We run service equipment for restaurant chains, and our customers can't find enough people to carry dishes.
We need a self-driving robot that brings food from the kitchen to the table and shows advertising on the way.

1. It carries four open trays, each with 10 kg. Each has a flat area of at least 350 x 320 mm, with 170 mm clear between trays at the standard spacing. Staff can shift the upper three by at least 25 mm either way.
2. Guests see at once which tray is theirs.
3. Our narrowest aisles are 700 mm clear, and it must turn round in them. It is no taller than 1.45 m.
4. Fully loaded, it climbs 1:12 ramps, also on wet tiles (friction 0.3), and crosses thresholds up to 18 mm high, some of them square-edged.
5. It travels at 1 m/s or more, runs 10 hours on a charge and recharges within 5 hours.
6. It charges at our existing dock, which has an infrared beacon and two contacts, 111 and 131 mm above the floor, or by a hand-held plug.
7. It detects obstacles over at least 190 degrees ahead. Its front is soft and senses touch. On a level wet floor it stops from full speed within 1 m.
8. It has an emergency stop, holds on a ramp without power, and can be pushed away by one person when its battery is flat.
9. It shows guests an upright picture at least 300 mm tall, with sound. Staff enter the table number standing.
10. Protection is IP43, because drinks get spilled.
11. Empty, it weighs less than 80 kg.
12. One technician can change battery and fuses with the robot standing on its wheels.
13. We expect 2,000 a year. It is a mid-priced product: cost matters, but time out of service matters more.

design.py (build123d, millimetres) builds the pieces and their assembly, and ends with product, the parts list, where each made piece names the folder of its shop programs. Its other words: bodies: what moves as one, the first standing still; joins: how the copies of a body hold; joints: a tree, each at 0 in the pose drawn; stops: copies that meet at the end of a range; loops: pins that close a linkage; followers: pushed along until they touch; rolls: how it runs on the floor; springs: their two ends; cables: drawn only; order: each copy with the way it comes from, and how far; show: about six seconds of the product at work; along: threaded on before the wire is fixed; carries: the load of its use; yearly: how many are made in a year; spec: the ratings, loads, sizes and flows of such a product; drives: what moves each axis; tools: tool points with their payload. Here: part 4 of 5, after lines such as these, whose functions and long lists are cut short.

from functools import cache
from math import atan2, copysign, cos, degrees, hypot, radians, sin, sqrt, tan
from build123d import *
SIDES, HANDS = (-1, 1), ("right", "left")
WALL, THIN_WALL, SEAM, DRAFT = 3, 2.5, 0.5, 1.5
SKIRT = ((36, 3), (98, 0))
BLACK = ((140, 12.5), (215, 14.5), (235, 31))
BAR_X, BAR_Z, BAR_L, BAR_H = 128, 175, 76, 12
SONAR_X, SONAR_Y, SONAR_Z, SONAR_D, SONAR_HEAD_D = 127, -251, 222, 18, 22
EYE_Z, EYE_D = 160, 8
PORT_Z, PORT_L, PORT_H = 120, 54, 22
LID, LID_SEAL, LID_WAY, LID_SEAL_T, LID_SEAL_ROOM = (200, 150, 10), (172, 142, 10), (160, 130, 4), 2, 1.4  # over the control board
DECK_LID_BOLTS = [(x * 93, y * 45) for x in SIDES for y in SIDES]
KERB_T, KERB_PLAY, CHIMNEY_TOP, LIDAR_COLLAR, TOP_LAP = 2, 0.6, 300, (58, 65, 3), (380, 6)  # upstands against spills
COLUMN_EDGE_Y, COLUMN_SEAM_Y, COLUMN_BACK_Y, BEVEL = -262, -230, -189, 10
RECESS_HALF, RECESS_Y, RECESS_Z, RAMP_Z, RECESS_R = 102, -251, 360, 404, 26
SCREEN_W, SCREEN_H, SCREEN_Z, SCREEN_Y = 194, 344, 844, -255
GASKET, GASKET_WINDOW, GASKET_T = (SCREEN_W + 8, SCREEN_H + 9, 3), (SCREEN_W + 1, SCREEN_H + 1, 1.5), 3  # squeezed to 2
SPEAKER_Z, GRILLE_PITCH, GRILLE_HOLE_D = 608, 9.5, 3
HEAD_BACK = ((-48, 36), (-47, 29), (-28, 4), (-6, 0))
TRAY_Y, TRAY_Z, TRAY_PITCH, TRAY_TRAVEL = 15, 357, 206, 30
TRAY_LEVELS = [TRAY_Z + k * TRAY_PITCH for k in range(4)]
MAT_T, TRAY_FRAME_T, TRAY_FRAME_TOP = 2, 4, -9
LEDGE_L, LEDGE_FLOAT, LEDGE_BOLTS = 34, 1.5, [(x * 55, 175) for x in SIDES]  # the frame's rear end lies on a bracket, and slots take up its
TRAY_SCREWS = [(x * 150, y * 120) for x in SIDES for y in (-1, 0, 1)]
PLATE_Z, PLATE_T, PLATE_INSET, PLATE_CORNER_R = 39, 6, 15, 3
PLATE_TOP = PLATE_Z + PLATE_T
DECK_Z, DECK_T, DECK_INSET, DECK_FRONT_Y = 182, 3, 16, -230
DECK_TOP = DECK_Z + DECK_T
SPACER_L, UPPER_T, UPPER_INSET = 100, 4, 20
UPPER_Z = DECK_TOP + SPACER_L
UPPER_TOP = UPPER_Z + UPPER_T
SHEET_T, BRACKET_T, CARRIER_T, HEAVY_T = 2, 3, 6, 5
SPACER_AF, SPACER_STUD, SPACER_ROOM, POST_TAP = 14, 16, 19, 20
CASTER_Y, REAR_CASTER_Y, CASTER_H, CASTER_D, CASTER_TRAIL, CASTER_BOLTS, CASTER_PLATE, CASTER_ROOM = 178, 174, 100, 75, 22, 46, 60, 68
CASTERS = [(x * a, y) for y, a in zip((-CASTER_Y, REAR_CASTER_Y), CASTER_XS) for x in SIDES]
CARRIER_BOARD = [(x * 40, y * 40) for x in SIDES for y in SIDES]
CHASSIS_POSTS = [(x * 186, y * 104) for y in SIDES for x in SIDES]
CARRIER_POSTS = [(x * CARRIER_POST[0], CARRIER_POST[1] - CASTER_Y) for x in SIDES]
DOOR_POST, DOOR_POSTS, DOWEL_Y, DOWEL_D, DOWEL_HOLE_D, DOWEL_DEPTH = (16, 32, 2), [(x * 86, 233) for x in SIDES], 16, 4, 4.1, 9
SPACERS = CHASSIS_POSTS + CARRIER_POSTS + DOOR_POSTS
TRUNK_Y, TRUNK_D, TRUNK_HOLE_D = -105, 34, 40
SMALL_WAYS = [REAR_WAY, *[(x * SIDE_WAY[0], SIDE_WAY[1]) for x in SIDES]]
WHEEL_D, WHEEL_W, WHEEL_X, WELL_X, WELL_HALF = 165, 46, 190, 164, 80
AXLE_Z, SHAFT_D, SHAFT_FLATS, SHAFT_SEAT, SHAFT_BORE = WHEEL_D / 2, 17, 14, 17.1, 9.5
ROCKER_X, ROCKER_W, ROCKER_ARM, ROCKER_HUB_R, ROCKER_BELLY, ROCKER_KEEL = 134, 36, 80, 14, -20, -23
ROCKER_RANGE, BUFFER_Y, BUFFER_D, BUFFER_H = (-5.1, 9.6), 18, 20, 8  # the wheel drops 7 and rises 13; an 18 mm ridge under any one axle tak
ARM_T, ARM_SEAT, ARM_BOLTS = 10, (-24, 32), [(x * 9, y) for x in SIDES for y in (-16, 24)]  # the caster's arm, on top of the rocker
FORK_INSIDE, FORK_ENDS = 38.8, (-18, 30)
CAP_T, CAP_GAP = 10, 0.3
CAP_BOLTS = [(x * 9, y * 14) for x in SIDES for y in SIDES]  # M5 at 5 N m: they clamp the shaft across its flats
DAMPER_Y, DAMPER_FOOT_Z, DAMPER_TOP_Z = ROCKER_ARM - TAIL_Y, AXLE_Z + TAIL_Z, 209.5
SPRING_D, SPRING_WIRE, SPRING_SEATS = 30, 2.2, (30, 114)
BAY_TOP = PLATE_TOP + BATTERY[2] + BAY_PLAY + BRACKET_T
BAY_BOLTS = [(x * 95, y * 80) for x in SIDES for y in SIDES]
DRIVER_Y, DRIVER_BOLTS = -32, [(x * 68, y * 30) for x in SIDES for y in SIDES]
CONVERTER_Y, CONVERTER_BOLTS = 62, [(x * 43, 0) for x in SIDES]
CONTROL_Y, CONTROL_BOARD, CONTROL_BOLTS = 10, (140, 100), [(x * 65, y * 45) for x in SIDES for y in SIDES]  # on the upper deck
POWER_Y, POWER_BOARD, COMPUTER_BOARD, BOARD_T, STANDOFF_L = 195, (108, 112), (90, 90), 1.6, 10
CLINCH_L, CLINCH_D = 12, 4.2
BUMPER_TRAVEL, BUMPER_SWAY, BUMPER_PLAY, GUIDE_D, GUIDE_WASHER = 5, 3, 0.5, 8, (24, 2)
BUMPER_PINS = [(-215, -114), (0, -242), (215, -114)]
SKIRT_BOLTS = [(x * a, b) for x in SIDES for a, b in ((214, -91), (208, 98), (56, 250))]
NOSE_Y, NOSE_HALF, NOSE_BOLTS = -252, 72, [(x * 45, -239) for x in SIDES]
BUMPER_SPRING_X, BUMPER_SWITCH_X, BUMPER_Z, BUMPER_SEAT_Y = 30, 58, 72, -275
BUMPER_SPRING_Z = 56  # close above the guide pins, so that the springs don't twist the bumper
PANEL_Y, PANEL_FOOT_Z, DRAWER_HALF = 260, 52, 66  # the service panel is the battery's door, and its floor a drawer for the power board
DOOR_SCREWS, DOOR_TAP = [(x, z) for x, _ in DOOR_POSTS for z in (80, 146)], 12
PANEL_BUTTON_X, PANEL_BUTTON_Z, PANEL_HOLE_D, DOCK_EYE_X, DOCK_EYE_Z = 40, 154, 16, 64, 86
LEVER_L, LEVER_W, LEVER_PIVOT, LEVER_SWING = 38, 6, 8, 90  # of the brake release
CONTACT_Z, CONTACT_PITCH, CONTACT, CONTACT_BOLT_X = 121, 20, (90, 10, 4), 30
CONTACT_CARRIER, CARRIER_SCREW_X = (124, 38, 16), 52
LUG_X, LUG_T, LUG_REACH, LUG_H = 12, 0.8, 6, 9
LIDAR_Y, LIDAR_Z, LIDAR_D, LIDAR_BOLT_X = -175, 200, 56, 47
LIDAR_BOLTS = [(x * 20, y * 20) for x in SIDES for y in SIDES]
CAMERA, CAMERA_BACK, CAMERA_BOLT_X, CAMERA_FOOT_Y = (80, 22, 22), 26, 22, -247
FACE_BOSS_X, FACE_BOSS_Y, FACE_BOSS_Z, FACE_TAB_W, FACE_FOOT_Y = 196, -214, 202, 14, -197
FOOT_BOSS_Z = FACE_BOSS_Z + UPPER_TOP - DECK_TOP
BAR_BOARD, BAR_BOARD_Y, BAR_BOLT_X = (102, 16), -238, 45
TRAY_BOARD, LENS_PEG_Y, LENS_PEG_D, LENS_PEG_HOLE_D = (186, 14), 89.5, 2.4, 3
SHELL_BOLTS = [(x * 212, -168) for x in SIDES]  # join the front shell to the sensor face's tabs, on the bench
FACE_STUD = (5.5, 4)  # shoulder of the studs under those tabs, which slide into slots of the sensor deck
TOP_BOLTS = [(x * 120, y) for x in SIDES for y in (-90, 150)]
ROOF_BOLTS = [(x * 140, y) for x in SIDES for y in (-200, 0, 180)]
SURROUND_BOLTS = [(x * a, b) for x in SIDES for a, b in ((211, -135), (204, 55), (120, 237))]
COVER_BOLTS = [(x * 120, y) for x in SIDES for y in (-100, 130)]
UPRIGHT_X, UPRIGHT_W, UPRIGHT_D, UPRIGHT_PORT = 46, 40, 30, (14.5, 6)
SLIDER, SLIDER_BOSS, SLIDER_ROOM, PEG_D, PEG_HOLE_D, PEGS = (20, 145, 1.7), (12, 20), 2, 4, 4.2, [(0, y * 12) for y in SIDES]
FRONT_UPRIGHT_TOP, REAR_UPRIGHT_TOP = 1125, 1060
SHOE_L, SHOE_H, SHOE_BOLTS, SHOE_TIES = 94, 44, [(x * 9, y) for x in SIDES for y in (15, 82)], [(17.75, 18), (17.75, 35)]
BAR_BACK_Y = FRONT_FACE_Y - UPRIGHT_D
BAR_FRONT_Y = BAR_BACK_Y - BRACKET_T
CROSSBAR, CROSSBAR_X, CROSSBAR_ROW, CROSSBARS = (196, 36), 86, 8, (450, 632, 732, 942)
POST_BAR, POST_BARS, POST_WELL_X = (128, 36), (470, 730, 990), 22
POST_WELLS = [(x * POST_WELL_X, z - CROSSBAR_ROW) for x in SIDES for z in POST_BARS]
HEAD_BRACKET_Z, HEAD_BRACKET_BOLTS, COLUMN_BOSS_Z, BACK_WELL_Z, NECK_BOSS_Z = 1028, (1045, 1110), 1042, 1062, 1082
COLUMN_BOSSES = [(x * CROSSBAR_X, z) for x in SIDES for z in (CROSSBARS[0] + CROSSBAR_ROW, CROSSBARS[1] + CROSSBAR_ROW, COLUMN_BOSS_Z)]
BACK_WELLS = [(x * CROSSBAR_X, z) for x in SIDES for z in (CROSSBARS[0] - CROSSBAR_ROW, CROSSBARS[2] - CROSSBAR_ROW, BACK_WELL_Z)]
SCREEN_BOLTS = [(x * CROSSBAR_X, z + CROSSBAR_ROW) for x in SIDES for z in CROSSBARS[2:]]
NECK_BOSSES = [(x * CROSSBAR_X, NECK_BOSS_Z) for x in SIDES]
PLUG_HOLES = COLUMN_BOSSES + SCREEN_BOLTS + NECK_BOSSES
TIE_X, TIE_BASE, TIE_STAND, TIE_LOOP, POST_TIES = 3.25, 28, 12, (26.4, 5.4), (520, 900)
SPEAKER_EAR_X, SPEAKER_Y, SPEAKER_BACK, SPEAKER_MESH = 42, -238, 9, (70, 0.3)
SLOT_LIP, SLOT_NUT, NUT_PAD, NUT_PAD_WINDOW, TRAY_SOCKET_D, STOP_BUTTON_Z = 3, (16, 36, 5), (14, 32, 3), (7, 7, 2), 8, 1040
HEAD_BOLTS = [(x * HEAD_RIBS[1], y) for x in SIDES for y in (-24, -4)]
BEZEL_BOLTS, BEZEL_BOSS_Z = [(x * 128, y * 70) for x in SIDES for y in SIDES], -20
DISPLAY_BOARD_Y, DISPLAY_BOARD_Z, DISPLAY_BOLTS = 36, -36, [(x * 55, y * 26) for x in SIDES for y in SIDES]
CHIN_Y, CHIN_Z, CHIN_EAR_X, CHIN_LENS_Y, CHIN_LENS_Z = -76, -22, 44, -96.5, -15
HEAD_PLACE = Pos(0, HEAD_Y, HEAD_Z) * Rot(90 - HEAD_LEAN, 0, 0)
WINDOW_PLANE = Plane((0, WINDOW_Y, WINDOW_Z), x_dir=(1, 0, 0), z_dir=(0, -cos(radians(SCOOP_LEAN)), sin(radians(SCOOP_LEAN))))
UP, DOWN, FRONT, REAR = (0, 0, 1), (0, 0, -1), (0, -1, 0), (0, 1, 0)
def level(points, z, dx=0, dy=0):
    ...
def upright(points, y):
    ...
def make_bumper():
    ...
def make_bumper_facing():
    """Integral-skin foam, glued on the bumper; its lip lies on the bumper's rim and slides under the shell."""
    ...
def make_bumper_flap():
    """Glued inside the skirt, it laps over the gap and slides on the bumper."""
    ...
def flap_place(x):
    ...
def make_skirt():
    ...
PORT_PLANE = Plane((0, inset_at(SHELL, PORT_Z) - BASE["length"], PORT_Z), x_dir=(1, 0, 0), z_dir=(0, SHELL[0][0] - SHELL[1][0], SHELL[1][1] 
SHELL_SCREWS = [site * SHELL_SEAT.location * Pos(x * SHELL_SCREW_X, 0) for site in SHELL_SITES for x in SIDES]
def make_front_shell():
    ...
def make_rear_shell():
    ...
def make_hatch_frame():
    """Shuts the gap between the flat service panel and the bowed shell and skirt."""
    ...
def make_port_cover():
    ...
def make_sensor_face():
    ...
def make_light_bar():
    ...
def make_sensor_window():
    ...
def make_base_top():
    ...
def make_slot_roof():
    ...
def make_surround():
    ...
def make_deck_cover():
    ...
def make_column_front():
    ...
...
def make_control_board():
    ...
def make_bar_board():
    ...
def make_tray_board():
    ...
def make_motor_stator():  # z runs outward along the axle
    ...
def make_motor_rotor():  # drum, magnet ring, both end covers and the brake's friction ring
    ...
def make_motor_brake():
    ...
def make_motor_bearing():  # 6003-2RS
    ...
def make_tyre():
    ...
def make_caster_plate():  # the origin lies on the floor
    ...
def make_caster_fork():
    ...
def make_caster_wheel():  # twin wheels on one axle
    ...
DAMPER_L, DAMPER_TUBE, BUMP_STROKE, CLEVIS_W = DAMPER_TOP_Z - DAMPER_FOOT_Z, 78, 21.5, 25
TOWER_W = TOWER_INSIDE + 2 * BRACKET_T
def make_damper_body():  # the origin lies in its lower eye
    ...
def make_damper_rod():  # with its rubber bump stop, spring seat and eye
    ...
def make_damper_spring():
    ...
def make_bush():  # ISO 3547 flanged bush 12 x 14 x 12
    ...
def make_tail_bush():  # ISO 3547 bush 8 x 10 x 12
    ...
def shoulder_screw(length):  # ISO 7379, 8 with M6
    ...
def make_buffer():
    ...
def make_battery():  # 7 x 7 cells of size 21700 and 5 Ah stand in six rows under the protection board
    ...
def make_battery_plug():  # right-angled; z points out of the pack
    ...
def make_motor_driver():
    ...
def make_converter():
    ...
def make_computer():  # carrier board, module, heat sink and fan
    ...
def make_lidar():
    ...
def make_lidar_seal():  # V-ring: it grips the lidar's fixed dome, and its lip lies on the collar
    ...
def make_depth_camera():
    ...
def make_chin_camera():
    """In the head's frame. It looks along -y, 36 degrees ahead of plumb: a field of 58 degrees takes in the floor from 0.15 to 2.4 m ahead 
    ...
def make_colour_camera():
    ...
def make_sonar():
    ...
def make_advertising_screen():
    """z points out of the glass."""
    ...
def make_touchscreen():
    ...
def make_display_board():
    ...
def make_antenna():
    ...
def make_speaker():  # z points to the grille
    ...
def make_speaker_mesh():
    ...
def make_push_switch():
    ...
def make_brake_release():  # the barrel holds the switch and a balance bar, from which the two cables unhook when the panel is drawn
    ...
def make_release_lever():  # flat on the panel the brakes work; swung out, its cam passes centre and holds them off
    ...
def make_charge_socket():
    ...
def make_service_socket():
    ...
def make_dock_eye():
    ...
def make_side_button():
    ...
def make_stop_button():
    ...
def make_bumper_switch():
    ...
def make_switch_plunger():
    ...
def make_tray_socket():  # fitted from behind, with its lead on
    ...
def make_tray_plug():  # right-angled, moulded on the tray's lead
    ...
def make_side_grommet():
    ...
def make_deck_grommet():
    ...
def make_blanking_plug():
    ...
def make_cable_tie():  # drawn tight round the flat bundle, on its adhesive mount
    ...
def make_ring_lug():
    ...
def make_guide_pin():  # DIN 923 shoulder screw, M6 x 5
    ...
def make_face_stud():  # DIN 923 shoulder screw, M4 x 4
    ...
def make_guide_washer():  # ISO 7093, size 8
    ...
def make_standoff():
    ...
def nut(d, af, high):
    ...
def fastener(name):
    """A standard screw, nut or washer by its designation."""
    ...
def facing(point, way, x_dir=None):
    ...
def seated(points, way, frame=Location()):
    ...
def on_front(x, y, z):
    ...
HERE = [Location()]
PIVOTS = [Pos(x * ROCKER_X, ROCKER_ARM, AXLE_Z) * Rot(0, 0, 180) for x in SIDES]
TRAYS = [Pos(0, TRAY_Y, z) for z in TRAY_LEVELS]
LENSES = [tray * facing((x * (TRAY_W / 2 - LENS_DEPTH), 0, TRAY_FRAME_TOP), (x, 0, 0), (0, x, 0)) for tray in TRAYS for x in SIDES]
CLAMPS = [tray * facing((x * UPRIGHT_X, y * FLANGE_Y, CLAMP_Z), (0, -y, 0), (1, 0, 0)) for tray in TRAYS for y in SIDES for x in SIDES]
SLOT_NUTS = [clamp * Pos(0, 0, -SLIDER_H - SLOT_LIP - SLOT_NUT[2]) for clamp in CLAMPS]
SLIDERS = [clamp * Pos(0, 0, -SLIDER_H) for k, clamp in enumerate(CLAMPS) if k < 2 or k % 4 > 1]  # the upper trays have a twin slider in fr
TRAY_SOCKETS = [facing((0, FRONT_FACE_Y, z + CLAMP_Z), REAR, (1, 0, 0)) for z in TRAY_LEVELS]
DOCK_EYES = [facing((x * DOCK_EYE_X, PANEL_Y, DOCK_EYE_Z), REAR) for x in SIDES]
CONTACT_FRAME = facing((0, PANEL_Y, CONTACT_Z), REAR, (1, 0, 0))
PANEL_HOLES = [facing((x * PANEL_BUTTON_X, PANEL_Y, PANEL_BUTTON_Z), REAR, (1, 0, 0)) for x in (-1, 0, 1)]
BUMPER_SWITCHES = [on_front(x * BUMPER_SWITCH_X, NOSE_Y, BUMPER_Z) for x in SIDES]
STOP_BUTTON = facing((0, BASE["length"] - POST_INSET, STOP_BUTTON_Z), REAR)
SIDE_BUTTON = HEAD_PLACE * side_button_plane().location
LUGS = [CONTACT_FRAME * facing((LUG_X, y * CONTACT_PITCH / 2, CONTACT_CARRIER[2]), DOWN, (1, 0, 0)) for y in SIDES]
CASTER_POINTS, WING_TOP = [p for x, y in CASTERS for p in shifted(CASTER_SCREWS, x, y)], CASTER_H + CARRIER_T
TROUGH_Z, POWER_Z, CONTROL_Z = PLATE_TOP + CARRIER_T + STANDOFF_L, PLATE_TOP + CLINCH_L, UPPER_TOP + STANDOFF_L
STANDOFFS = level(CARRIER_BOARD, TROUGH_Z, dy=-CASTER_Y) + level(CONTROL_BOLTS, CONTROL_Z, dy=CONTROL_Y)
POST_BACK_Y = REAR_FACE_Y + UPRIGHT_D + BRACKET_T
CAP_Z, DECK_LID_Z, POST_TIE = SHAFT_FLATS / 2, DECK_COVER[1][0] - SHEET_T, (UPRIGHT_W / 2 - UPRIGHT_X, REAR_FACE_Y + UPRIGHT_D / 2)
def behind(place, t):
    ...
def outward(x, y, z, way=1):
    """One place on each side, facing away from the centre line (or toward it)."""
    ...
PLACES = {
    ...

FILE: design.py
    "Side grommet": [Pos(x, y, DECK_Z) for x, y in SMALL_WAYS], "Deck grommet": [Pos(0, TRUNK_Y, DECK_Z)], "Lidar seal": [Pos(0, LIDAR_Y, BLACK[2][0] + LIDAR_COLLAR[2])],
    "Standoff": [Pos(x, y, z - STANDOFF_L) for x, y, z in STANDOFFS],
    "Nose bracket": HERE, "Bumper switch": BUMPER_SWITCHES, "Switch plunger": BUMPER_SWITCHES, "Switch nut": [behind(p, SHEET_T) for p in BUMPER_SWITCHES],
    "Service socket": [on_front(0, NOSE_Y, PORT_Z)], "Small panel nut": [behind(on_front(0, NOSE_Y, PORT_Z), SHEET_T), behind(SIDE_BUTTON, WALL + 0.1), *[behind(p, BRACKET_T) for p in DOCK_EYES]], "Dock eye": DOCK_EYES,
    "Bumper spring": [on_front(x * BUMPER_SPRING_X, NOSE_Y, BUMPER_SPRING_Z) for x in SIDES], "Guide pin": seated(level(BUMPER_PINS, SKIRT[0][0] - GUIDE_WASHER[1]), DOWN), "Guide washer": seated(level(BUMPER_PINS, SKIRT[0][0]), DOWN),
    "Service panel": HERE, "Hatch frame": HERE, "Contact carrier": [CONTACT_FRAME], "Dock contact": [CONTACT_FRAME * Pos(0, y * CONTACT_PITCH / 2, CONTACT_CARRIER[2]) for y in SIDES],
    "Main switch": PANEL_HOLES[:1], "Charge socket": PANEL_HOLES[1:2], "Brake release": PANEL_HOLES[2:], "Release lever": PANEL_HOLES[2:], "Panel nut": [behind(p, BRACKET_T) for p in PANEL_HOLES], "Ring lug": LUGS,
    "Lidar bracket": [Pos(0, LIDAR_Y, DECK_TOP)], "Lidar": [Pos(0, LIDAR_Y, LIDAR_Z)], "Camera bracket": HERE, "Depth camera": [CAMERA_PLANE.location],
    "Sensor face": HERE, "Face tab": [Pos(x, 0) for x, _ in FACE_FEET], "Sensor window": [WINDOW_PLANE.offset(-1).location], "Sonar": [on_front(x * SONAR_X, SONAR_Y, SONAR_Z) for x in SIDES], "Colour camera": [on_front(0, -267, EYE_Z)],
    "Light bar": [Pos(0, 0, 2 * BAR_Z) * Rot(0, 180, 0), Location()], "Bar board": [on_front(x * BAR_X, BAR_BOARD_Y + BOARD_T, BAR_Z) for x in SIDES],
    "Bumper": HERE, "Bumper facing": HERE, "Bumper flap": [flap_place(x) for x in SIDES],
    "Skirt": HERE, "Front shell": HERE, "Rear shell": HERE, "Port cover": [PORT_PLANE.location], "Base top": HERE, "Slot roof": HERE, "Surround": HERE, "Deck cover": HERE,
    "Deck lid": [Pos(0, CONTROL_Y, DECK_LID_Z)], "Lid seal": [Pos(0, CONTROL_Y, DECK_LID_Z - LID_SEAL_T)], "Foot tab": [Pos(x, 0, UPPER_TOP - DECK_TOP) for x, _ in FACE_FEET],
    "Front upright": [FRAMES[0] * Pos(x * UPRIGHT_X, 0) for x in SIDES], "Rear upright": [FRAMES[1] * Pos(x * UPRIGHT_X, 0) for x in SIDES], "Upright shoe": SHOES, "Mirrored shoe": SHOES,
    "Crossbar": [on_front(0, BAR_BACK_Y, z) for z in CROSSBARS], "Post bar": [on_front(0, POST_BACK_Y, z) for z in POST_BARS], "Head bracket": HERE,
    "Advertising screen": [on_front(0, SCREEN_Y, SCREEN_Z)], "Screen gasket": [on_front(0, SCREEN_Y + WALL + GASKET_T, SCREEN_Z)], "Speaker": [on_front(0, SPEAKER_Y, SPEAKER_Z)],
    "Speaker mesh": [facing((0, RECESS_Y + WALL, SPEAKER_Z), REAR)],
    "Cable tie": [facing((TIE_X, BAR_BACK_Y, z), REAR, (1, 0, 0)) for z in (CROSSBARS[0], *CROSSBARS[2:])] + [facing((*POST_TIE, z), (1, 0, 0), REAR) for z in POST_TIES],
    "Blanking plug": seated(upright(PLUG_HOLES, COLUMN_BACK_Y), REAR) + [tray * hole.location for tray in TRAYS for hole in key_holes()],
    "Column front": HERE, "Neck": HERE, "Column back": HERE, "Post front": HERE, "Post back": HERE, "Stop button": [STOP_BUTTON], "Stop nut": [behind(STOP_BUTTON, WALL + 0.1)],
    "Head back": [HEAD_PLACE], "Head bezel": [HEAD_PLACE], "Touchscreen": [HEAD_PLACE], "Chin camera": [HEAD_PLACE], "Chin window": [HEAD_PLACE * CHIN_SEAT.location], "Side button": [SIDE_BUTTON],
    "Display board": [HEAD_PLACE * Pos(0, DISPLAY_BOARD_Y, DISPLAY_BOARD_Z)], "Antenna": [HEAD_PLACE * Pos(x * 90, DISPLAY_BOARD_Y, HEAD_BACK[0][0] + WALL) for x in SIDES],
    "Tray": TRAYS, "Tray frame": TRAYS, "Tray bracket": TRAYS, "Tray mat": [tray * Pos(0, 0, -MAT_T) for tray in TRAYS], "Tray lens": LENSES, "Tray board": [lens * Pos(0, TRAY_BOARD[1] / 2, -BOARD_T) for lens in LENSES],
    "Slider": SLIDERS, "Twin slider": TRAY_SOCKETS[1:], "Slot nut": SLOT_NUTS, "Nut pad": [p * Pos(0, 0, -NUT_PAD[2]) for p in SLOT_NUTS],
    "Tray socket": TRAY_SOCKETS, "Socket nut": [p * Pos(0, 0, SLIDER_ROOM + WALL) for p in TRAY_SOCKETS], "Tray plug": TRAY_SOCKETS,
}

# Screws in tapped metal, deck spacers and panel nuts go in with medium thread locker; nuts on bolts are lock nuts
BIG_TAPPING, SMALL_TAPPING, COVER_SCREW = "TAPPING 4.2x13", "TAPPING 2.9x9.5", "ISO7380 M3x6"
FASTENERS = {
    "Post screw": ("ISO4762 M8x20", seated(level(CHASSIS_POSTS + DOOR_POSTS, PLATE_Z) + level(CARRIER_POSTS, CASTER_H), DOWN)),
    "Post dowel": ("ISO2338 4x12", seated(level(DOWELS, PLATE_Z + 1), UP)),
    "Spacer screw": ("ISO4762 M8x20", seated(level(SPACERS, UPPER_TOP), UP)),
    "Caster screw": ("ISO7380 M6x20", seated(level(CASTER_POINTS[:8], WING_TOP), UP)),
    "Rear caster screw": ("ISO7380 M6x22", seated(level(CASTER_POINTS[8:], CASTER_H + ARM_T), UP)),
    "Arm screw": ("ISO4762 M5x20", [p for pivot in PIVOTS for p in seated(level(ARM_BOLTS, ARM_Z + ARM_T), UP, pivot)]),
    "Caster nut": ("ISO7040 M6", seated(level(CASTER_POINTS, CASTER_H - 4), DOWN)),
    "Carrier screw": ("ISO7380 M6x12", seated(level(CARRIER_SCREWS, PLATE_TOP + CARRIER_T), UP)),
    "Fork screw": ("ISO7380 M5x12", seated(level(FORK_SCREWS, PLATE_Z), DOWN)),
    "Cap screw": ("ISO4762 M5x20", [p for pivot in PIVOTS for p in seated(level(CAP_BOLTS, CAP_Z + CAP_T, dy=ROCKER_ARM), UP, pivot)]),
    "Pivot washer": ("ISO7089 M10", outward(ROCKER_X - FORK_INSIDE / 2 - HEAVY_T, ROCKER_ARM, AXLE_Z, -1)),
    "Pivot nut": ("ISO7040 M10", outward(ROCKER_X - FORK_INSIDE / 2 - HEAVY_T - 2, ROCKER_ARM, AXLE_Z, -1)),
    "Clevis washer": ("ISO7089 M6", outward(ROCKER_X - CLEVIS_W / 2, DAMPER_Y, DAMPER_FOOT_Z, -1)),
    "Clevis nut": ("ISO7040 M6", outward(ROCKER_X - CLEVIS_W / 2 - 1.6, DAMPER_Y, DAMPER_FOOT_Z, -1)),
    "Tower washer": ("ISO7089 M6", outward(ROCKER_X - TOWER_W / 2, DAMPER_Y, DAMPER_TOP_Z, -1)),
    "Tower nut": ("ISO7040 M6", outward(ROCKER_X - TOWER_W / 2 - 1.6, DAMPER_Y, DAMPER_TOP_Z, -1)),
    "Tower screw": ("ISO7380 M5x16", seated(level(TOWER_SCREWS, DECK_Z), DOWN)),
    "Tower foot nut": ("ISO7040 M5", seated(level(TOWER_SCREWS, DECK_TOP + BRACKET_T), UP)),
    "Bay screw": ("ISO7380 M5x8", seated(level(BAY_BOLTS, PLATE_TOP + BRACKET_T), UP)),
    "Door screw": ("ISO7380 M5x12", seated(upright(DOOR_SCREWS, PANEL_Y), REAR)),
    "Clinch standoff": (f"STANDOFF M3x{CLINCH_L}", seated(level(CARRIER_BOARD, PLATE_TOP, dy=POWER_Y), UP)),
    "Bracket screw": ("ISO7380 M5x8", seated(level(NOSE_BOLTS, PLATE_TOP + SHEET_T), UP)),
    "Spring seat": ("ISO4762 M5x10", PLACES["Bumper spring"]),
    "Spring seat nut": ("ISO7040 M5", [behind(p, SHEET_T) for p in PLACES["Bumper spring"]]),
    "Unit screw": (COVER_SCREW, seated(level(DRIVER_BOLTS, BAY_TOP + 3, dy=DRIVER_Y) + level(CONVERTER_BOLTS, BAY_TOP + 3, dy=CONVERTER_Y), UP)),
    "Board screw": (COVER_SCREW, seated([(x, y, z + BOARD_T) for x, y, z in STANDOFFS + level(CARRIER_BOARD, POWER_Z, dy=POWER_Y)], UP)),
    "Contact screw": (COVER_SCREW, seated(level(CONTACT_BOLTS, CONTACT_CARRIER[2] - THIN_WALL), DOWN, CONTACT_FRAME)),
    "Lug screw": ("ISO7380 M3x4", [lug * Pos(0, 0, LUG_T) for lug in LUGS]),
    "Contact carrier screw": (BIG_TAPPING, seated([(x * CARRIER_SCREW_X, 0, -BRACKET_T) for x in SIDES], DOWN, CONTACT_FRAME)),
    "Lidar screw": (COVER_SCREW, seated(level(LIDAR_BOLTS, LIDAR_Z - SHEET_T, dy=LIDAR_Y), DOWN)),
    "Lidar foot screw": (COVER_SCREW, seated(level(LIDAR_FEET, DECK_TOP + SHEET_T), UP)),
    "Camera screw": ("ISO7380 M3x8", seated([(x * CAMERA_BOLT_X, 0, -BRACKET_T) for x in SIDES], DOWN, CAMERA_PLANE.location)),
    "Camera foot screw": (COVER_SCREW, seated(level(CAMERA_FEET, DECK_Z), DOWN)),
    "Face screw": (BIG_TAPPING, seated([(x * FACE_BOSS_X, FACE_BOSS_Y + BRACKET_T, FACE_BOSS_Z) for x in SIDES], REAR)),
    "Face foot screw": (BIG_TAPPING, seated(level(SHELL_BOLTS, DECK_TOP), DOWN)),
    "Bar screw": (SMALL_TAPPING, seated([(x * BAR_X + dx * BAR_BOLT_X, BAR_BOARD_Y + BOARD_T, BAR_Z) for x in SIDES for dx in SIDES], REAR)),
    "Shell screw": ("ISO7380 M4x8", SHELL_SCREWS),
    "Shell tab screw": ("ISO7380 M4x8", seated(level(SHELL_TAB_FEET, DECK_TOP + BRACKET_T), UP)),
    "Top screw": (COVER_SCREW, seated(level(TOP_BOLTS, DECK_TOP + THIN_WALL), UP)),
    "Skirt screw": ("ISO7380 M4x8", seated(level(SKIRT_BOLTS, SKIRT[0][0]), DOWN)),
    "Roof screw": (BIG_TAPPING, seated(level(ROOF_BOLTS, UPPER_TOP), UP)),
    "Surround screw": ("ISO7380 M4x8", seated(level(SURROUND_BOLTS, UPPER_TOP + THIN_WALL), UP)),
    "Deck cover screw": ("ISO7380 M4x8", seated(level(COVER_BOLTS, UPPER_TOP + THIN_WALL), UP)),
    "Deck lid screw": (SMALL_TAPPING, seated(level(DECK_LID_BOLTS, DECK_LID_Z + SHEET_T, dy=CONTROL_Y), UP)),
    "Foot screw": (BIG_TAPPING, seated([(x * FACE_BOSS_X, FACE_BOSS_Y + BRACKET_T, FOOT_BOSS_Z) for x in SIDES], REAR)),
    "Foot tab screw": ("ISO7380 M4x8", seated(level(FACE_FEET, UPPER_TOP + BRACKET_T), UP)),
    "Upright screw": ("ISO4762 M6x20", seated(level(PORT_SCREWS, UPPER_Z), DOWN)),
    "Shoe screw": ("ISO7380 M6x20", seated(level(SHOE_SCREWS, UPPER_TOP + HEAVY_T), UP)),
    "Shoe nut": ("ISO7040 M6", seated(level(SHOE_SCREWS, UPPER_Z), DOWN)),
    "Shoe bolt": ("ISO4762 M5x45", [p for frame in FRAMES for x in SIDES for p in seated([(x * (UPRIGHT_X + UPRIGHT_W / 2), v, z) for v, z in SHOE_TIES], (x, 0, 0), frame)]),
    "Crossbar screw": ("ISO7380 M5x12", seated(upright(both([(UPRIGHT_X, z) for z in CROSSBARS + HEAD_BRACKET_BOLTS]), BAR_FRONT_Y), FRONT)),
    "Post bar screw": ("ISO7380 M5x12", seated(upright(both([(UPRIGHT_X, z) for z in POST_BARS]), POST_BACK_Y), REAR)),
    "Screen screw": ("ISO7380 M4x10", seated(upright(SCREEN_BOLTS, BAR_BACK_Y), REAR)),
    "Speaker screw": (SMALL_TAPPING, seated([(x * SPEAKER_EAR_X, SPEAKER_Y + 2, SPEAKER_Z) for x in SIDES], REAR)),
    "Column screw": (BIG_TAPPING, seated(upright(COLUMN_BOSSES, BAR_BACK_Y), REAR)),
    "Neck screw": (BIG_TAPPING, seated(upright(NECK_BOSSES, BAR_BACK_Y), REAR)),
    "Column back screw": (COVER_SCREW, seated(upright(BACK_WELLS, BAR_BACK_Y + THIN_WALL), REAR)),
    "Post front screw": (BIG_TAPPING, seated([(0, POST_BACK_Y, z + CROSSBAR_ROW) for z in POST_BARS], REAR)),
    "Post back screw": (COVER_SCREW, seated(upright(POST_WELLS, POST_BACK_Y + THIN_WALL), REAR)),
    "Head screw": (BIG_TAPPING, seated(level(HEAD_BOLTS, HEAD_BACK[0][0] - BRACKET_T), DOWN, HEAD_PLACE)),
    "Bezel screw": (BIG_TAPPING, seated(level(BEZEL_BOLTS, BEZEL_BOSS_Z - WALL), DOWN, HEAD_PLACE)),
    "Head board screw": (SMALL_TAPPING, seated(level(DISPLAY_BOLTS, DISPLAY_BOARD_Z + BOARD_T, dy=DISPLAY_BOARD_Y) + level(both([(CHIN_EAR_X, CHIN_Y)]), CHIN_Z + BOARD_T), UP, HEAD_PLACE)),
    "Clamp screw": ("ISO7380 M6x22", [clamp * Pos(0, 0, TRAY_FRAME_T if clamp.position.Y < 0 else BRACKET_T) for clamp in CLAMPS]),
    "Ledge screw": ("ISO7380 M5x8", [p for tray in TRAYS for p in seated(level(LEDGE_BOLTS, TRAY_FRAME_TOP), UP, tray)]),
    "Tray screw": (COVER_SCREW, [p for tray in TRAYS for p in seated(level(TRAY_SCREWS, TRAY_FRAME_TOP + WALL), UP, tray)]),
}
PLACES.update({name: places for name, (_, places) in FASTENERS.items()})


def fasteners(name):
    return [place * fastener(FASTENERS[name][0]) for place in PLACES[name]]


def copies(name, piece):
    return [place * piece for place in PLACES[name]]


if __name__ == "__main__":
    assembly = Compound(children=[
        *copies("Bottom plate", make_bottom_plate()),  # Bottom plate
        *copies("Caster carrier", make_caster_carrier()),  # Caster carrier
        *copies("Sensor deck", make_sensor_deck()),  # Sensor deck
        *copies("Upper deck", make_upper_deck()),  # Upper deck
        *copies("Chassis post", make_chassis_post()),  # Chassis post
        *copies("Carrier post", make_carrier_post()),  # Carrier post
        *copies("Door post", make_door_post()),  # Door post
        *copies("Deck spacer", make_deck_spacer()),  # Deck spacer
        *copies("Caster plate", make_caster_plate()),  # Caster plate
        *copies("Caster fork", make_caster_fork()),  # Caster fork
        *copies("Caster wheel", make_caster_wheel()),  # Caster wheel
        *copies("Rocker fork", make_rocker_fork()),  # Rocker fork
        *copies("Rocker", make_rocker()),  # Rocker
        *copies("Caster arm", make_caster_arm()),  # Caster arm
        *copies("Bush", make_bush()),  # Bush
        *copies("Tail bush", make_tail_bush()),  # Tail bush
        *copies("Clevis bolt", shoulder_screw(CLEVIS_W)),  # Clevis bolt
        *copies("Tower bolt", shoulder_screw(TOWER_W)),  # Tower bolt
        *copies("Pivot pin", make_pivot_pin()),  # Pivot pin
        *copies("Axle cap", make_axle_cap()),  # Axle cap
        *copies("Motor stator", make_motor_stator()),  # Motor stator
        *copies("Motor rotor", make_motor_rotor()),  # Motor rotor
        *copies("Motor brake", make_motor_brake()),  # Motor brake
        *copies("Tyre", make_tyre()),  # Tyre
        *copies("Motor bearing", make_motor_bearing()),  # Motor bearing
        *copies("Damper body", make_damper_body()),  # Damper body
        *copies("Damper rod", make_damper_rod()),  # Damper rod
        *copies("Damper spring", make_damper_spring()),  # Damper spring
        *copies("Damper tower", make_damper_tower()),  # Damper tower
        *copies("Buffer", make_buffer()),  # Buffer
        *copies("Battery bay", make_battery_bay()),  # Battery bay
        *copies("Battery", make_battery()),  # Battery
        *copies("Battery plug", make_battery_plug()),  # Battery plug
        *copies("Battery pad", make_battery_pad()),  # Battery pad
        *copies("Motor driver", make_motor_driver()),  # Motor driver
        *copies("Converter", make_converter()),  # Converter
        *copies("Computer", make_computer()),  # Computer
        *copies("Power board", make_power_board()),  # Power board
        *copies("Control board", make_control_board()),  # Control board
        *copies("Side grommet", make_side_grommet()),  # Side grommet
        *copies("Deck grommet", make_deck_grommet()),  # Deck grommet
        *copies("Standoff", make_standoff()),  # Standoff
        *copies("Nose bracket", make_nose_bracket()),  # Nose bracket
        *copies("Bumper switch", make_bumper_switch()),  # Bumper switch
        *copies("Switch plunger", make_switch_plunger()),  # Switch plunger
        *copies("Switch nut", nut(10, 13, 3)),  # Switch nut
        *copies("Service socket", make_service_socket()),  # Service socket
        *copies("Small panel nut", nut(12, 14, 3)),  # Small panel nut
        *copies("Bumper spring", make_bumper_spring()),  # Bumper spring
        *copies("Guide pin", make_guide_pin()),  # Guide pin
        *copies("Guide washer", make_guide_washer()),  # Guide washer
        *copies("Service panel", make_service_panel()),  # Service panel
        *copies("Hatch frame", make_hatch_frame()),  # Hatch frame
        *copies("Contact carrier", make_contact_carrier()),  # Contact carrier
        *copies("Dock contact", make_dock_contact()),  # Dock contact
        *copies("Dock eye", make_dock_eye()),  # Dock eye
        *copies("Main switch", make_push_switch()),  # Main switch
        *copies("Charge socket", make_charge_socket()),  # Charge socket
        *copies("Brake release", make_brake_release()),  # Brake release
        *copies("Release lever", make_release_lever()),  # Release lever

        *copies("Panel nut", nut(16, 19, 3)),  # Panel nut
        *copies("Ring lug", make_ring_lug()),  # Ring lug
        *copies("Lidar bracket", make_lidar_bracket()),  # Lidar bracket
        *copies("Lidar", make_lidar()),  # Lidar
        *copies("Lidar seal", make_lidar_seal()),  # Lidar seal
        *copies("Camera bracket", make_camera_bracket()),  # Camera bracket
        *copies("Depth camera", make_depth_camera()),  # Depth camera
        *copies("Sensor face", make_sensor_face()),  # Sensor face
        *copies("Face tab", make_face_tab()),  # Face tab
        *copies("Face stud", make_face_stud()),  # Face stud
        *copies("Shell tab", make_shell_tab()),  # Shell tab
        *copies("Sensor window", make_sensor_window()),  # Sensor window
        *copies("Sonar", make_sonar()),  # Sonar
        *copies("Colour camera", make_colour_camera()),  # Colour camera
        *copies("Light bar", make_light_bar()),  # Light bar
        *copies("Bar board", make_bar_board()),  # Bar board
        *copies("Bumper", make_bumper()),  # Bumper
        *copies("Bumper facing", make_bumper_facing()),  # Bumper facing
        *copies("Bumper flap", make_bumper_flap()),  # Bumper flap
        *copies("Skirt", make_skirt()),  # Skirt
        *copies("Front shell", make_front_shell()),  # Front shell
        *copies("Rear shell", make_rear_shell()),  # Rear shell
        *copies("Port cover", make_port_cover()),  # Port cover
        *copies("Base top", make_base_top()),  # Base top
        *copies("Slot roof", make_slot_roof()),  # Slot roof
        *copies("Surround", make_surround()),  # Surround
        *copies("Deck cover", make_deck_cover()),  # Deck cover
        *copies("Deck lid", make_deck_lid()),  # Deck lid
        *copies("Lid seal", make_lid_seal()),  # Lid seal
        *copies("Front upright", make_front_upright()),  # Front upright
        *copies("Rear upright", make_rear_upright()),  # Rear upright
        *copies("Upright shoe", make_upright_shoe()),  # Upright shoe
        *copies("Mirrored shoe", make_mirrored_shoe()),  # Mirrored shoe
        *copies("Crossbar", make_crossbar()),  # Crossbar
        *copies("Post bar", make_post_bar()),  # Post bar
        *copies("Head bracket", make_head_bracket()),  # Head bracket
        *copies("Advertising screen", make_advertising_screen()),  # Advertising screen
        *copies("Screen gasket", make_screen_gasket()),  # Screen gasket
        *copies("Speaker", make_speaker()),  # Speaker
        *copies("Speaker mesh", make_speaker_mesh()),  # Speaker mesh
        *copies("Cable tie", make_cable_tie()),  # Cable tie
        *copies("Blanking plug", make_blanking_plug()),  # Blanking plug
        *copies("Column front", make_column_front()),  # Column front
        *copies("Foot tab", make_foot_tab()),  # Foot tab
        *copies("Neck", make_neck()),  # Neck
        *copies("Column back", make_column_back()),  # Column back
        *copies("Post front", make_post_front()),  # Post front
        *copies("Post back", make_post_back()),  # Post back
        *copies("Stop button", make_stop_button()),  # Stop button
        *copies("Stop nut", nut(22, 26, 3)),  # Stop nut
        *copies("Head back", make_head_back()),  # Head back
        *copies("Head bezel", make_head_bezel()),  # Head bezel
        *copies("Touchscreen", make_touchscreen()),  # Touchscreen
        *copies("Chin camera", make_chin_camera()),  # Chin camera
        *copies("Chin window", make_chin_window()),  # Chin window
        *copies("Side button", make_side_button()),  # Side button
        *copies("Display board", make_display_board()),  # Display board
        *copies("Antenna", make_antenna()),  # Antenna
        *copies("Tray", make_tray()),  # Tray
        *copies("Tray frame", make_tray_frame()),  # Tray frame
        *copies("Tray bracket", make_tray_bracket()),  # Tray bracket
        *copies("Tray mat", make_tray_mat()),  # Tray mat
        *copies("Tray lens", make_tray_lens()),  # Tray lens
        *copies("Tray board", make_tray_board()),  # Tray board
        *copies("Slot nut", make_slot_nut()),  # Slot nut
        *copies("Nut pad", make_nut_pad()),  # Nut pad
        *copies("Slider", make_slider()),  # Slider
        *copies("Twin slider", make_twin_slider()),  # Twin slider
        *copies("Tray socket", make_tray_socket()),  # Tray socket
        *copies("Socket nut", nut(8, 10, 3)),  # Socket nut
        *copies("Tray plug", make_tray_plug()),  # Tray plug
        *fasteners("Post screw"),  # Post screw
        *fasteners("Post dowel"),  # Post dowel
        *fasteners("Spacer screw"),  # Spacer screw
        *fasteners("Caster screw"),  # Caster screw
        *fasteners("Rear caster screw"),  # Rear caster screw
        *fasteners("Arm screw"),  # Arm screw
        *fasteners("Caster nut"),  # Caster nut
        *fasteners("Carrier screw"),  # Carrier screw
        *fasteners("Fork screw"),  # Fork screw
        *fasteners("Cap screw"),  # Cap screw
        *fasteners("Pivot washer"),  # Pivot washer
        *fasteners("Pivot nut"),  # Pivot nut
        *fasteners("Clevis washer"),  # Clevis washer
        *fasteners("Clevis nut"),  # Clevis nut
        *fasteners("Tower washer"),  # Tower washer
        *fasteners("Tower nut"),  # Tower nut
        *fasteners("Tower screw"),  # Tower screw
        *fasteners("Tower foot nut"),  # Tower foot nut
        *fasteners("Bay screw"),  # Bay screw
        *fasteners("Door screw"),  # Door screw
        *fasteners("Clinch standoff"),  # Clinch standoff
        *fasteners("Bracket screw"),  # Bracket screw
        *fasteners("Spring seat"),  # Spring seat
        *fasteners("Spring seat nut"),  # Spring seat nut
        *fasteners("Unit screw"),  # Unit screw
        *fasteners("Board screw"),  # Board screw
        *fasteners("Contact screw"),  # Contact screw
        *fasteners("Lug screw"),  # Lug screw
        *fasteners("Contact carrier screw"),  # Contact carrier screw
        *fasteners("Lidar screw"),  # Lidar screw
        *fasteners("Lidar foot screw"),  # Lidar foot screw
        *fasteners("Camera screw"),  # Camera screw
        *fasteners("Camera foot screw"),  # Camera foot screw
        *fasteners("Face screw"),  # Face screw
        *fasteners("Face foot screw"),  # Face foot screw
        *fasteners("Bar screw"),  # Bar screw
        *fasteners("Shell screw"),  # Shell screw
        *fasteners("Shell tab screw"),  # Shell tab screw
        *fasteners("Top screw"),  # Top screw
        *fasteners("Skirt screw"),  # Skirt screw
        *fasteners("Roof screw"),  # Roof screw
        *fasteners("Surround screw"),  # Surround screw
        *fasteners("Deck cover screw"),  # Deck cover screw
        *fasteners("Deck lid screw"),  # Deck lid screw
        *fasteners("Foot screw"),  # Foot screw
        *fasteners("Foot tab screw"),  # Foot tab screw
        *fasteners("Upright screw"),  # Upright screw
        *fasteners("Shoe screw"),  # Shoe screw
        *fasteners("Shoe nut"),  # Shoe nut
        *fasteners("Shoe bolt"),  # Shoe bolt
        *fasteners("Crossbar screw"),  # Crossbar screw
        *fasteners("Post bar screw"),  # Post bar screw
        *fasteners("Screen screw"),  # Screen screw
        *fasteners("Speaker screw"),  # Speaker screw
        *fasteners("Column screw"),  # Column screw
        *fasteners("Neck screw"),  # Neck screw
        *fasteners("Column back screw"),  # Column back screw
        *fasteners("Post front screw"),  # Post front screw
        *fasteners("Post back screw"),  # Post back screw
        *fasteners("Head screw"),  # Head screw
        *fasteners("Bezel screw"),  # Bezel screw
        *fasteners("Head board screw"),  # Head board screw
        *fasteners("Clamp screw"),  # Clamp screw
        *fasteners("Ledge screw"),  # Ledge screw
        *fasteners("Tray screw"),  # Tray screw
    ])


# ---------------------------------------------------------------- the product

def every(*names):
    return [f"{name}-{k + 1}" for name in names for k in range(len(PLACES[name]))]


def share(k, parts, *names):
    """The k-th of so many equal shares of each piece's copies."""
    return [copy for name in names for count in [len(PLACES[name]) // parts] for copy in every(name)[k * count:(k + 1) * count]]


def key_plugs(k):
    return every("Blanking plug")[len(PLUG_HOLES):][4 * k:4 * k + 4]


def put(what, way=None, travel=40, path=None):
    step = {"put": every(what) if isinstance(what, str) and what in PLACES else [what] if isinstance(what, str) else what}
    return step | ({"path": path} if path else {"from": [round(v, 4) for v in way], "travel": travel} if way else {})


def group(name, way, travel, *steps):
    return [{"group": name, "steps": list(steps)}, put("@" + name, way, travel)]


def thread(d, pitch, start, end, male=False):
    return {"male": male, "d": d, "pitch": pitch, "from": list(start), "to": list(end)}


def tapped(d, pitch, points, z0, z1):
    return [thread(d, pitch, (x, y, z0), (x, y, z1)) for x, y in points]


def barrel(d, length, pitch=1):
    return [thread(d, pitch, (0, 0, 0), (0, 0, -length), True)]


def made(material, finish, *names, **more):
    return {name: {"folder": name.lower().replace(" ", "_"), "material": material, "finish": finish, **more} for name in names}


def bought(name, material, finish, grams, threads=None):
    return {"bought": name, "material": material, "finish": finish, "grams": grams} | ({"threads": threads} if threads else {})


GREY, BLACK_PLASTIC, DARK, BLUE = "#85898f paint", "#17181b plastic", "#25272c plastic", "#8fb0ff plastic"
MOTOR = "brushless hub motor 6.5 in, 24 V 150 W, 5 N m, with Hall sensors, 4096-count encoder and spring-applied brake 6 N m with hand release by cable"
RELEASE = "over-centre brake release lever 16 mm, with two Bowden cables and a 24 V 1 A break contact"
CASTER, DAMPER, LIMIT = "twin-wheel plate caster 75 mm, 110 kg", "coil-over damper 1.5 N/mm, 35 N at its fitted length of 135 mm", "plunger limit switch M10, 24 V 1 A"
POST_THREADS = {name: tapped(8, 1.25, [(0, 0)], 0, POST_TAP) + tapped(8, 1.25, [(0, 0)], length, length - POST_TAP) for name, length in (("Chassis post", CHASSIS_POST_L), ("Carrier post", CARRIER_POST_L))}

pieces = {
    **made("mild steel S235", "zinc steel", "Bottom plate", "Caster carrier", "Sensor deck", "Upper deck", "Rocker fork", "Damper tower", "Axle cap", "Upright shoe", "Mirrored shoe", "Crossbar", "Post bar", "Head bracket", "Slot nut"),
    **made("galvanised steel DX51D", "zinc steel", "Shell tab", "Nose bracket", "Lidar bracket", "Camera bracket", "Face tab", "Foot tab"),
    **made("aluminium 5052-H32", "aluminium", "Battery bay"),
    **made("steel DC01", "black paint", "Service panel", "Tray bracket"),
    **made("aluminium 6061-T6", "aluminium", "Caster arm"),
    **made("aluminium 6061-T6", "aluminium", "Door post", threads=POST_THREADS["Chassis post"]),
    **made("aluminium 5052-H32", "black paint", "Tray frame", "Deck lid"),
    **made("aluminium A380", "#25272c paint", "Slider", "Twin slider"),
    **made("brass C260", "nickel", "Dock contact"),
    **made("aluminium 6063-T6", "black anodised aluminium", "Front upright", "Rear upright"),
    **made("aluminium 6061-T6", "aluminium", "Chassis post", threads=POST_THREADS["Chassis post"]),
    **made("aluminium 6061-T6", "aluminium", "Carrier post", threads=POST_THREADS["Carrier post"]),
    **made("free-cutting steel 11SMnPb30", "zinc steel", "Deck spacer", threads=barrel(8, SPACER_STUD, 1.25) + tapped(8, 1.25, [(0, 0)], SPACER_L, SPACER_L - POST_TAP)),
    **made("steel C45", "blackened steel", "Pivot pin", threads=[thread(10, 1.5, (0, 0, -PIN_SHANK), (0, 0, -PIN_L), True)]),
    **made("aluminium A356", "aluminium", "Rocker"),
    **made("spring steel", "zinc steel", "Bumper spring"),
    **made("ABS", GREY, "Front shell", "Rear shell", "Surround", "Column front", "Neck", "Post back", "Head back"),
    **made("ABS", "#c4c7cb paint", "Head bezel"),
    **made("ABS", BLACK_PLASTIC, "Bumper", "Skirt", "Sensor face", "Base top", "Slot roof", "Deck cover", "Contact carrier", "Hatch frame"),
    **made("ABS", DARK, "Column back", "Post front", "Tray"),
    **made("PC", BLUE, "Light bar", "Tray lens"),
    **made("PC", "#3a3c44 plastic", "Sensor window"),
    **made("acrylic", "#1b1d26 plastic", "Chin window"),
    **made("TPE", "#85898f plastic", "Port cover"),
    **made("silicone", "#3b3e44 rubber", "Tray mat"),
    **made("foam", "black foam", "Battery pad", "Screen gasket", "Lid seal", "Nut pad"),
    **made("foam", "#17181b foam", "Bumper facing"),
    **made("rubber EPDM", "black rubber", "Bumper flap"),
    **made("FR4", "green plastic", "Power board", "Control board"),
    **made("FR4", "white plastic", "Bar board", "Tray board"),
    **{name: {"bought": standard} for name, (standard, _) in FASTENERS.items()},
    "Motor stator": bought(MOTOR, "steel", "steel", 1450), "Motor rotor": bought(MOTOR, "aluminium", "black paint", 1150), "Motor brake": bought(MOTOR, "steel", "steel", 330),
    "Motor bearing": bought(MOTOR, "steel", "steel", 39), "Tyre": bought(MOTOR, "polyurethane", "dark grey plastic", 320),
    "Caster plate": bought(CASTER, "steel", "zinc steel", 190),
    "Caster fork": bought(CASTER, "steel", "black paint", 300), "Caster wheel": bought(CASTER, "polyurethane", "dark grey plastic", 190),
    "Damper body": bought(DAMPER, "aluminium", "black paint", 80), "Damper rod": bought(DAMPER, "steel", "steel", 70), "Damper spring": bought(DAMPER, "spring steel", "red paint", 70),
    "Bush": bought("flanged polymer bush 12 x 14 x 12", "acetal (POM)", "cream plastic", 1),
    "Tail bush": bought("polymer bush 8 x 10 x 12", "acetal (POM)", "cream plastic", 0.5),
    **{name: bought(f"shoulder screw ISO 7379 8 x {length}, M6", "steel", "blackened steel", grams, [thread(6, 1, (0, 0, -length), (0, 0, -length - 11), True)])
       for name, length, grams in (("Clevis bolt", CLEVIS_W, 18), ("Tower bolt", TOWER_W, 24))},
    "Buffer": bought("rubber buffer 20 x 8 with M6 stud", "rubber", "black rubber", 9, barrel(6, 6)),
    "Battery": bought("sealed lithium-ion battery pack 25.9 V 35 Ah, IP66, with protection board, thermistor and CAN", "aluminium", "blue paint", 5900),
    "Battery plug": bought("latching battery cable plug, 2 x 45 A and 3 signal pins", "PA6", "black plastic", 22),
    "Motor driver": bought("two-channel servo driver 24 V, 15 A a channel, 30 A peak, CAN", "aluminium", "black paint", 430),
    "Converter": bought("DC-DC converter 24 V to 12 V 10 A", "aluminium", "aluminium", 260),
    "Computer": bought("navigation computer 12 V 15 W with heat sink and fan", "aluminium", "dark grey paint", 260),
    "Lidar": bought("time-of-flight lidar 12 V 2 W, 25 m", "PC", "black plastic", 170, tapped(3, 0.5, LIDAR_BOLTS, 0, 6)),
    "Depth camera": bought("USB depth camera 5 V 2 W", "aluminium", "dark grey paint", 70, tapped(3, 0.5, both([(CAMERA_BOLT_X, 0)]), 0, 6)),
    "Chin camera": bought("USB depth camera module 5 V 1.5 W", "aluminium", "black paint", 25),
    "Colour camera": bought("USB colour camera module 5 V 0.5 W", "PC", "black plastic", 4),
    "Dock eye": bought("infrared receiver for the dock's beacon, 12 V 0.1 W, sealed, 12 mm", "PC", "black plastic", 5, barrel(12, 16)),
    "Sonar": bought("ultrasonic sensor 12 V 0.2 W in rubber sleeve, 18 mm", "rubber", "#2c2e33 plastic", 10),
    "Advertising screen": bought("open-frame monitor 15.6 in, 12 V 9 W", "glass", "#8fdcf8 plastic", 1500, tapped(4, 0.7, shifted(SCREEN_BOLTS, dy=-SCREEN_Z), SCREEN_Y - BAR_FRONT_Y, SCREEN_Y - BAR_FRONT_Y + 10)),
    "Touchscreen": bought("touchscreen 10.1 in with bonded cover glass, 5 V 3 W", "glass", "#1b1d26 plastic", 560),
    "Display board": bought("Android display computer 12 V 6 W with amplifier, Wi-Fi and 4G", "FR4", "green plastic", 90),
    "Antenna": bought("adhesive patch antenna", "PET", "black plastic", 2),
    "Speaker": bought("speaker 66 mm, 4 ohm 5 W", "steel", "black paint", 110),
    "Main switch": bought("latching push switch 16 mm, 30 V 10 A", "stainless steel", "steel", 20, barrel(16, 26)),
    "Brake release": bought(RELEASE, "stainless steel", "steel", 45, barrel(16, 26)), "Release lever": bought(RELEASE, "zinc", "red paint", 9),
    "Charge socket": bought("keyed charging socket 16 mm, 30 V 10 A", "brass", "nickel", 15, barrel(16, 18)),
    "Service socket": bought("USB-C panel socket 12 mm", "PA6", "black plastic", 6, barrel(12, 16)),
    "Side button": bought("momentary push switch 12 mm, 5 V", "PA6", "black plastic", 6, barrel(12, 16)),
    "Stop button": bought("emergency stop button 22 mm, latching, two NC contacts, 24 V 3 A", "PA6", "red plastic", 45, barrel(22, 14)),
    "Bumper switch": bought(LIMIT, "brass", "nickel", 14, barrel(10, 18)), "Switch plunger": bought(LIMIT, "steel", "steel", 2),
    **{name: bought(f"panel nut M{d}x1", "brass", "nickel", grams, tapped(d, 1, [(0, 0)], 0, 3))
       for name, d, grams in (("Socket nut", 8, 1), ("Switch nut", 10, 1.7), ("Small panel nut", 12, 1.4), ("Panel nut", 16, 2.8), ("Stop nut", 22, 5))},
    **{name: bought("cable grommet " + size, "rubber", "black rubber", grams)
       for name, size, grams in (("Side grommet", "16 x 20 x 3", 1), ("Deck grommet", "34 x 40 x 3", 2.5))},
    "Lidar seal": bought("V-ring seal V-55A, for 53 to 58 mm", "rubber NBR", "black rubber", 5),
    "Speaker mesh": bought("water-repellent acoustic mesh 70 mm, with adhesive rim", "fabric", "black fabric", 0.4),
    "Blanking plug": bought("blanking grommet for a 9 mm hole", "rubber", DARK, 0.3),
    "Cable tie": bought("cable tie on adhesive mount 28 x 28", "PA6", "black plastic", 2.5),
    "Ring lug": bought("crimp ring lug M3, 1.5 mm2, right-angled", "copper", "nickel", 1),
    "Tray socket": bought("sealed keyed panel socket M8, two poles, 30 V 3 A", "brass", "nickel", 7, [thread(TRAY_SOCKET_D, 1, (0, 0, 0), (0, 0, SLIDER_H - SEAM), True)]),
    "Tray plug": bought("sealed keyed push-in plug, two poles, 30 V 3 A", "TPU", "black plastic", 1.5),
    "Guide pin": bought("shoulder screw DIN 923 M6 x 5", "steel", "zinc steel", 7, [thread(6, 1, (0, 0, -5), (0, 0, -14), True)]),
    "Face stud": bought("shoulder screw DIN 923 M4 x 4", "steel", "zinc steel", 2.4, [thread(4, 0.7, (0, 0, -FACE_STUD[1]), (0, 0, -FACE_STUD[1] - 6), True)]),
    "Guide washer": bought("large washer ISO 7093, 8.4 x 24 x 2", "steel", "zinc steel", 6),
    "Standoff": bought("hexagon standoff M3 x 10, male and female", "brass", "brass", 2, barrel(3, 4, 0.5) + tapped(3, 0.5, [(0, 0)], STANDOFF_L, STANDOFF_L - 6.5)),
}

CORNERS, UPPER_TRAYS = ("front right", "front left", "rear right", "rear left"), (1, 2, 3)
X_AXIS = [1, 0, 0]
bodies, joints, stops, loops, springs, followers = {"frame": ["Bottom plate-1"], "bumper": ["Bumper-1", "Bumper facing-1"], "release lever": ["Release lever-1"]}, [], [], [], [], []

for k, (hand, x) in enumerate(zip(HANDS, SIDES)):
    n, eye = k + 1, [x * ROCKER_X, DAMPER_Y, DAMPER_FOOT_Z]
    bodies |= {f"{hand} rocker": share(k, 2, "Rocker", "Bush", "Tail bush", "Axle cap", "Cap screw", "Motor stator", "Motor brake", "Caster arm", "Arm screw", "Rear caster screw") + share(2 + k, 4, "Caster plate", "Caster nut"),
               f"{hand} wheel": share(k, 2, "Motor rotor", "Tyre", "Motor bearing"),
               f"{hand} damper": share(k, 2, "Damper body", "Clevis bolt", "Clevis washer", "Clevis nut", "Damper spring"), f"{hand} damper rod": [f"Damper rod-{n}"], f"{hand} plunger": [f"Switch plunger-{n}"]}
    joints += [
        {"name": f"{hand} rocker", "type": "hinge", "on": "frame", "moves": f"{hand} rocker", "at": [x * ROCKER_X, ROCKER_ARM, AXLE_Z], "axis": [-1, 0, 0], "range": ROCKER_RANGE, "holds_by": "load"},
        {"name": f"{hand} wheel", "type": "hinge", "on": f"{hand} rocker", "moves": f"{hand} wheel", "at": [x * WHEEL_X, 0, AXLE_Z], "axis": X_AXIS},
        {"name": f"{hand} damper", "type": "hinge", "on": f"{hand} rocker", "moves": f"{hand} damper", "at": eye, "axis": X_AXIS},
        {"name": f"{hand} damper stroke", "type": "slide", "on": f"{hand} damper", "moves": f"{hand} damper rod", "at": eye, "axis": UP},
        {"name": f"{hand} plunger", "type": "slide", "on": "frame", "moves": f"{hand} plunger", "at": [x * BUMPER_SWITCH_X, NOSE_Y, BUMPER_Z], "axis": REAR, "range": [0, 6]}]
    loops.append({"between": [f"{hand} damper rod", "frame"], "at": [x * ROCKER_X, DAMPER_Y, DAMPER_TOP_Z], "axis": X_AXIS})
    stops += [{"joint": f"{hand} rocker", "at": ROCKER_RANGE[0], "between": [f"Rocker-{n}", f"Buffer-{n}"]}, {"joint": f"{hand} rocker", "at": ROCKER_RANGE[1], "between": [f"Damper body-{n}", f"Damper rod-{n}"]}]
    springs += [{"copy": f"Damper spring-{n}", "from": [f"{hand} damper", [*eye[:2], DAMPER_FOOT_Z + SPRING_SEATS[0]]], "to": [f"{hand} damper rod", [*eye[:2], DAMPER_FOOT_Z + SPRING_SEATS[1]]]},
                {"copy": f"Bumper spring-{n}", "from": ["frame", [x * BUMPER_SPRING_X, NOSE_Y, BUMPER_SPRING_Z]], "to": ["bumper", [x * BUMPER_SPRING_X, BUMPER_SEAT_Y, BUMPER_SPRING_Z]]}]
    followers.append({"joint": f"{hand} plunger", "between": [f"Switch plunger-{n}", "Bumper-1"], "toward": -1})

for k, (corner, (x, y)) in enumerate(zip(CORNERS, CASTERS)):
    bodies |= {f"{corner} fork": [f"Caster fork-{k + 1}"], f"{corner} caster": [f"Caster wheel-{k + 1}"]}
    joints += [{"name": f"{corner} swivel", "type": "hinge", "on": "frame" if y < 0 else f"{HANDS[k % 2]} rocker", "moves": f"{corner} fork", "at": [x, y, 88], "axis": UP},
               {"name": f"{corner} caster", "type": "hinge", "on": f"{corner} fork", "moves": f"{corner} caster", "at": [x, y + CASTER_TRAIL, CASTER_D / 2], "axis": X_AXIS}]

joints.append({"name": "bumper", "type": "slide", "on": "frame", "moves": "bumper", "at": [*BUMPER_PINS[1], SKIRT[0][0]], "axis": REAR, "range": [0, BUMPER_TRAVEL]})
stops += [{"joint": "bumper", "at": at, "between": ["Bumper-1", other]} for at, other in ((0, "Guide pin-2"), (BUMPER_TRAVEL, "Bottom plate-1"))]

joints.append({"name": "brake release", "type": "hinge", "on": "frame", "moves": "release lever", "at": [PANEL_BUTTON_X, PANEL_Y + LEVER_PIVOT, PANEL_BUTTON_Z], "axis": UP, "range": [0, LEVER_SWING],
               "holds_by": ["Release lever-1", "Brake release-1"]})
stops += [{"joint": "brake release", "at": at, "between": ["Release lever-1", "Brake release-1"]} for at in (0, LEVER_SWING)]

for k in UPPER_TRAYS:
    name = f"tray {k + 1}"
    bodies[name] = share(k, 4, "Tray frame", "Tray bracket", "Ledge screw", "Tray", "Tray mat", "Tray lens", "Tray board", "Tray screw", "Tray plug", "Tray socket", "Socket nut", "Slot nut", "Nut pad", "Clamp screw")
    bodies[name] += [f"Twin slider-{k}", *share(k + 1, 5, "Slider"), *key_plugs(k)]
    joints.append({"name": name + " height", "type": "slide", "on": "frame", "moves": name, "at": [0, TRAY_Y, TRAY_LEVELS[k]], "axis": UP, "range": [-TRAY_TRAVEL, TRAY_TRAVEL],
                   "holds_by": [f"Slot nut-{4 * k + 1}", "Front upright-2"]})
    stops += [{"joint": name + " height", "at": at, "between": [f"Twin slider-{k}", "Column back-1"]} for at in (TRAY_TRAVEL, -TRAY_TRAVEL)]

joins = [
    *[[bush, f"Rocker-{k // 2 + 1}", "press"] for k, bush in enumerate(every("Bush"))],
    *[[a, b, how] for first, second, how in (("Tail bush", "Rocker", "press"), ("Post dowel", "Door post", "press"), ("Nut pad", "Slot nut", "glue"), ("Tray plug", "Tray socket", "press")) for a, b in zip(every(first), every(second))],
    ["Chin window-1", "Head back-1", "glue"], ["Lid seal-1", "Deck lid-1", "glue"], ["Hatch frame-1", "Service panel-1", "glue"],
    *[[pad, "Battery bay-1" if k < 5 else "Service panel-1", "glue"] for k, pad in enumerate(every("Battery pad"))],
    *[[standoff, "Service panel-1", "press"] for standoff in every("Clinch standoff")], ["Battery plug-1", "Battery-1", "press"],
    *[[flap, "Skirt-1", "glue"] for flap in every("Bumper flap")], ["Bumper facing-1", "Bumper-1", "glue"], ["Speaker mesh-1", "Column front-1", "glue"], ["Lidar seal-1", "Lidar-1", "press"],
    *[[sonar, "Sensor face-1", "press"] for sonar in every("Sonar")], ["Colour camera-1", "Sensor face-1", "glue"],
    *[[antenna, "Head back-1", "glue"] for antenna in every("Antenna")],
    *[[mat, tray, "rests"] for mat, tray in zip(every("Tray mat"), every("Tray"))],
    ["Sensor window-1", "Sensor face-1", "glue"], ["Screen gasket-1", "Column front-1", "glue"], ["Touchscreen-1", "Head bezel-1", "glue"], ["Port cover-1", "Front shell-1", "snap"],
    *[[tie, on, "glue"] for tie, on in zip(every("Cable tie"), ("Crossbar-1", "Crossbar-3", "Crossbar-4", "Rear upright-1", "Rear upright-1"))],
]

FACE_WAY, CAMERA_WAY = tuple(HEAD_SEAT.z_dir), tuple(WINDOW_PLANE.z_dir)
BEHIND_HEAD, BEHIND_CAMERA, BUTTON_WAY = tuple(-HEAD_SEAT.z_dir), tuple(-WINDOW_PLANE.z_dir), Plane(SIDE_BUTTON).z_dir
SIDEWAYS = [520, 0, 0]


def caster_steps(k):
    nuts = [put(share(k, 4, "Caster nut")[j::2], path=[[0, 0, -11], [0, way * 60, 0]]) for j, way in enumerate(SIDES)]
    return [put(share(k, 4, "Caster plate", "Caster fork", "Caster wheel"), DOWN, 80), put(share(k % 2, 2, "Caster screw" if k < 2 else "Rear caster screw"), UP), *nuts]


def drive_steps(k):
    out, inward = (SIDES[k], 0, 0), (-SIDES[k], 0, 0)
    one = lambda *names: share(k, 2, *names)
    return group(f"{HANDS[k]} drive", UP, 220, put(one("Rocker")), put(one("Bush")[:1], X_AXIS), put(one("Bush")[1:], (-1, 0, 0)), put(one("Tail bush"), out), put(one("Rocker fork"), DOWN, 70),
                 put(one("Pivot pin"), out, 80), put(one("Pivot washer"), inward), put(one("Pivot nut"), inward), put(one("Damper body", "Damper rod", "Damper spring"), UP),
                 put(one("Clevis bolt"), out, 50), put(one("Clevis washer"), inward), put(one("Clevis nut"), inward),
                 put(one("Motor stator", "Motor rotor", "Motor brake", "Motor bearing", "Tyre"), out, 80), put(one("Axle cap"), UP), put(one("Cap screw"), UP),
                 *group(f"{HANDS[k]} arm", UP, 130, put(one("Caster arm")), *caster_steps(2 + k)), put(one("Arm screw"), UP))


def nut_steps(k):
    """A slot nut is pushed down its channel to a gauge; those of the lowest tray take their sliders with them."""
    slot, name = Plane(SLOT_NUTS[k]), f"nut {k + 1}"
    steps = [put(f"Slot nut-{k + 1}"), put(f"Nut pad-{k + 1}", -slot.z_dir, 10), *[put(f"Slider-{k + 1}", slot.z_dir, 20)] * (k < 4)]
    drop = FRONT_UPRIGHT_TOP + SLOT_NUT[1] / 2 + 1 - slot.origin.Z
    return [{"group": name, "steps": steps}, put("@" + name, path=[[0, 0, round(drop)], [0, round(60 * slot.z_dir.Y), 0], SIDEWAYS])]


def tray_steps(k):
    one = lambda name: share(k, 4, name)
    lift = [[0, 0, 60], SIDEWAYS]
    return [put(one("Tray bracket"), path=[[0, -20, 0], SIDEWAYS]), put(one("Clamp screw")[2:], FRONT), put(one("Tray frame"), path=[[0, LEDGE_FLOAT, 0], [0, 0, 2], SIDEWAYS]),
            put(one("Clamp screw")[:2], REAR), put(one("Ledge screw"), UP, 20), put(one("Tray plug"), REAR, 30), put(one("Tray lens"), UP),
            put(one("Tray board")[:1], X_AXIS, 20), put(one("Tray board")[1:], (-1, 0, 0), 20), put(one("Tray"), path=lift), put(one("Tray screw"), UP, 20), put(one("Tray mat"), path=lift),
            *[put(key_plugs(k)[j:j + 2], key_holes()[j].z_dir, 20) for j in (0, 2)]]
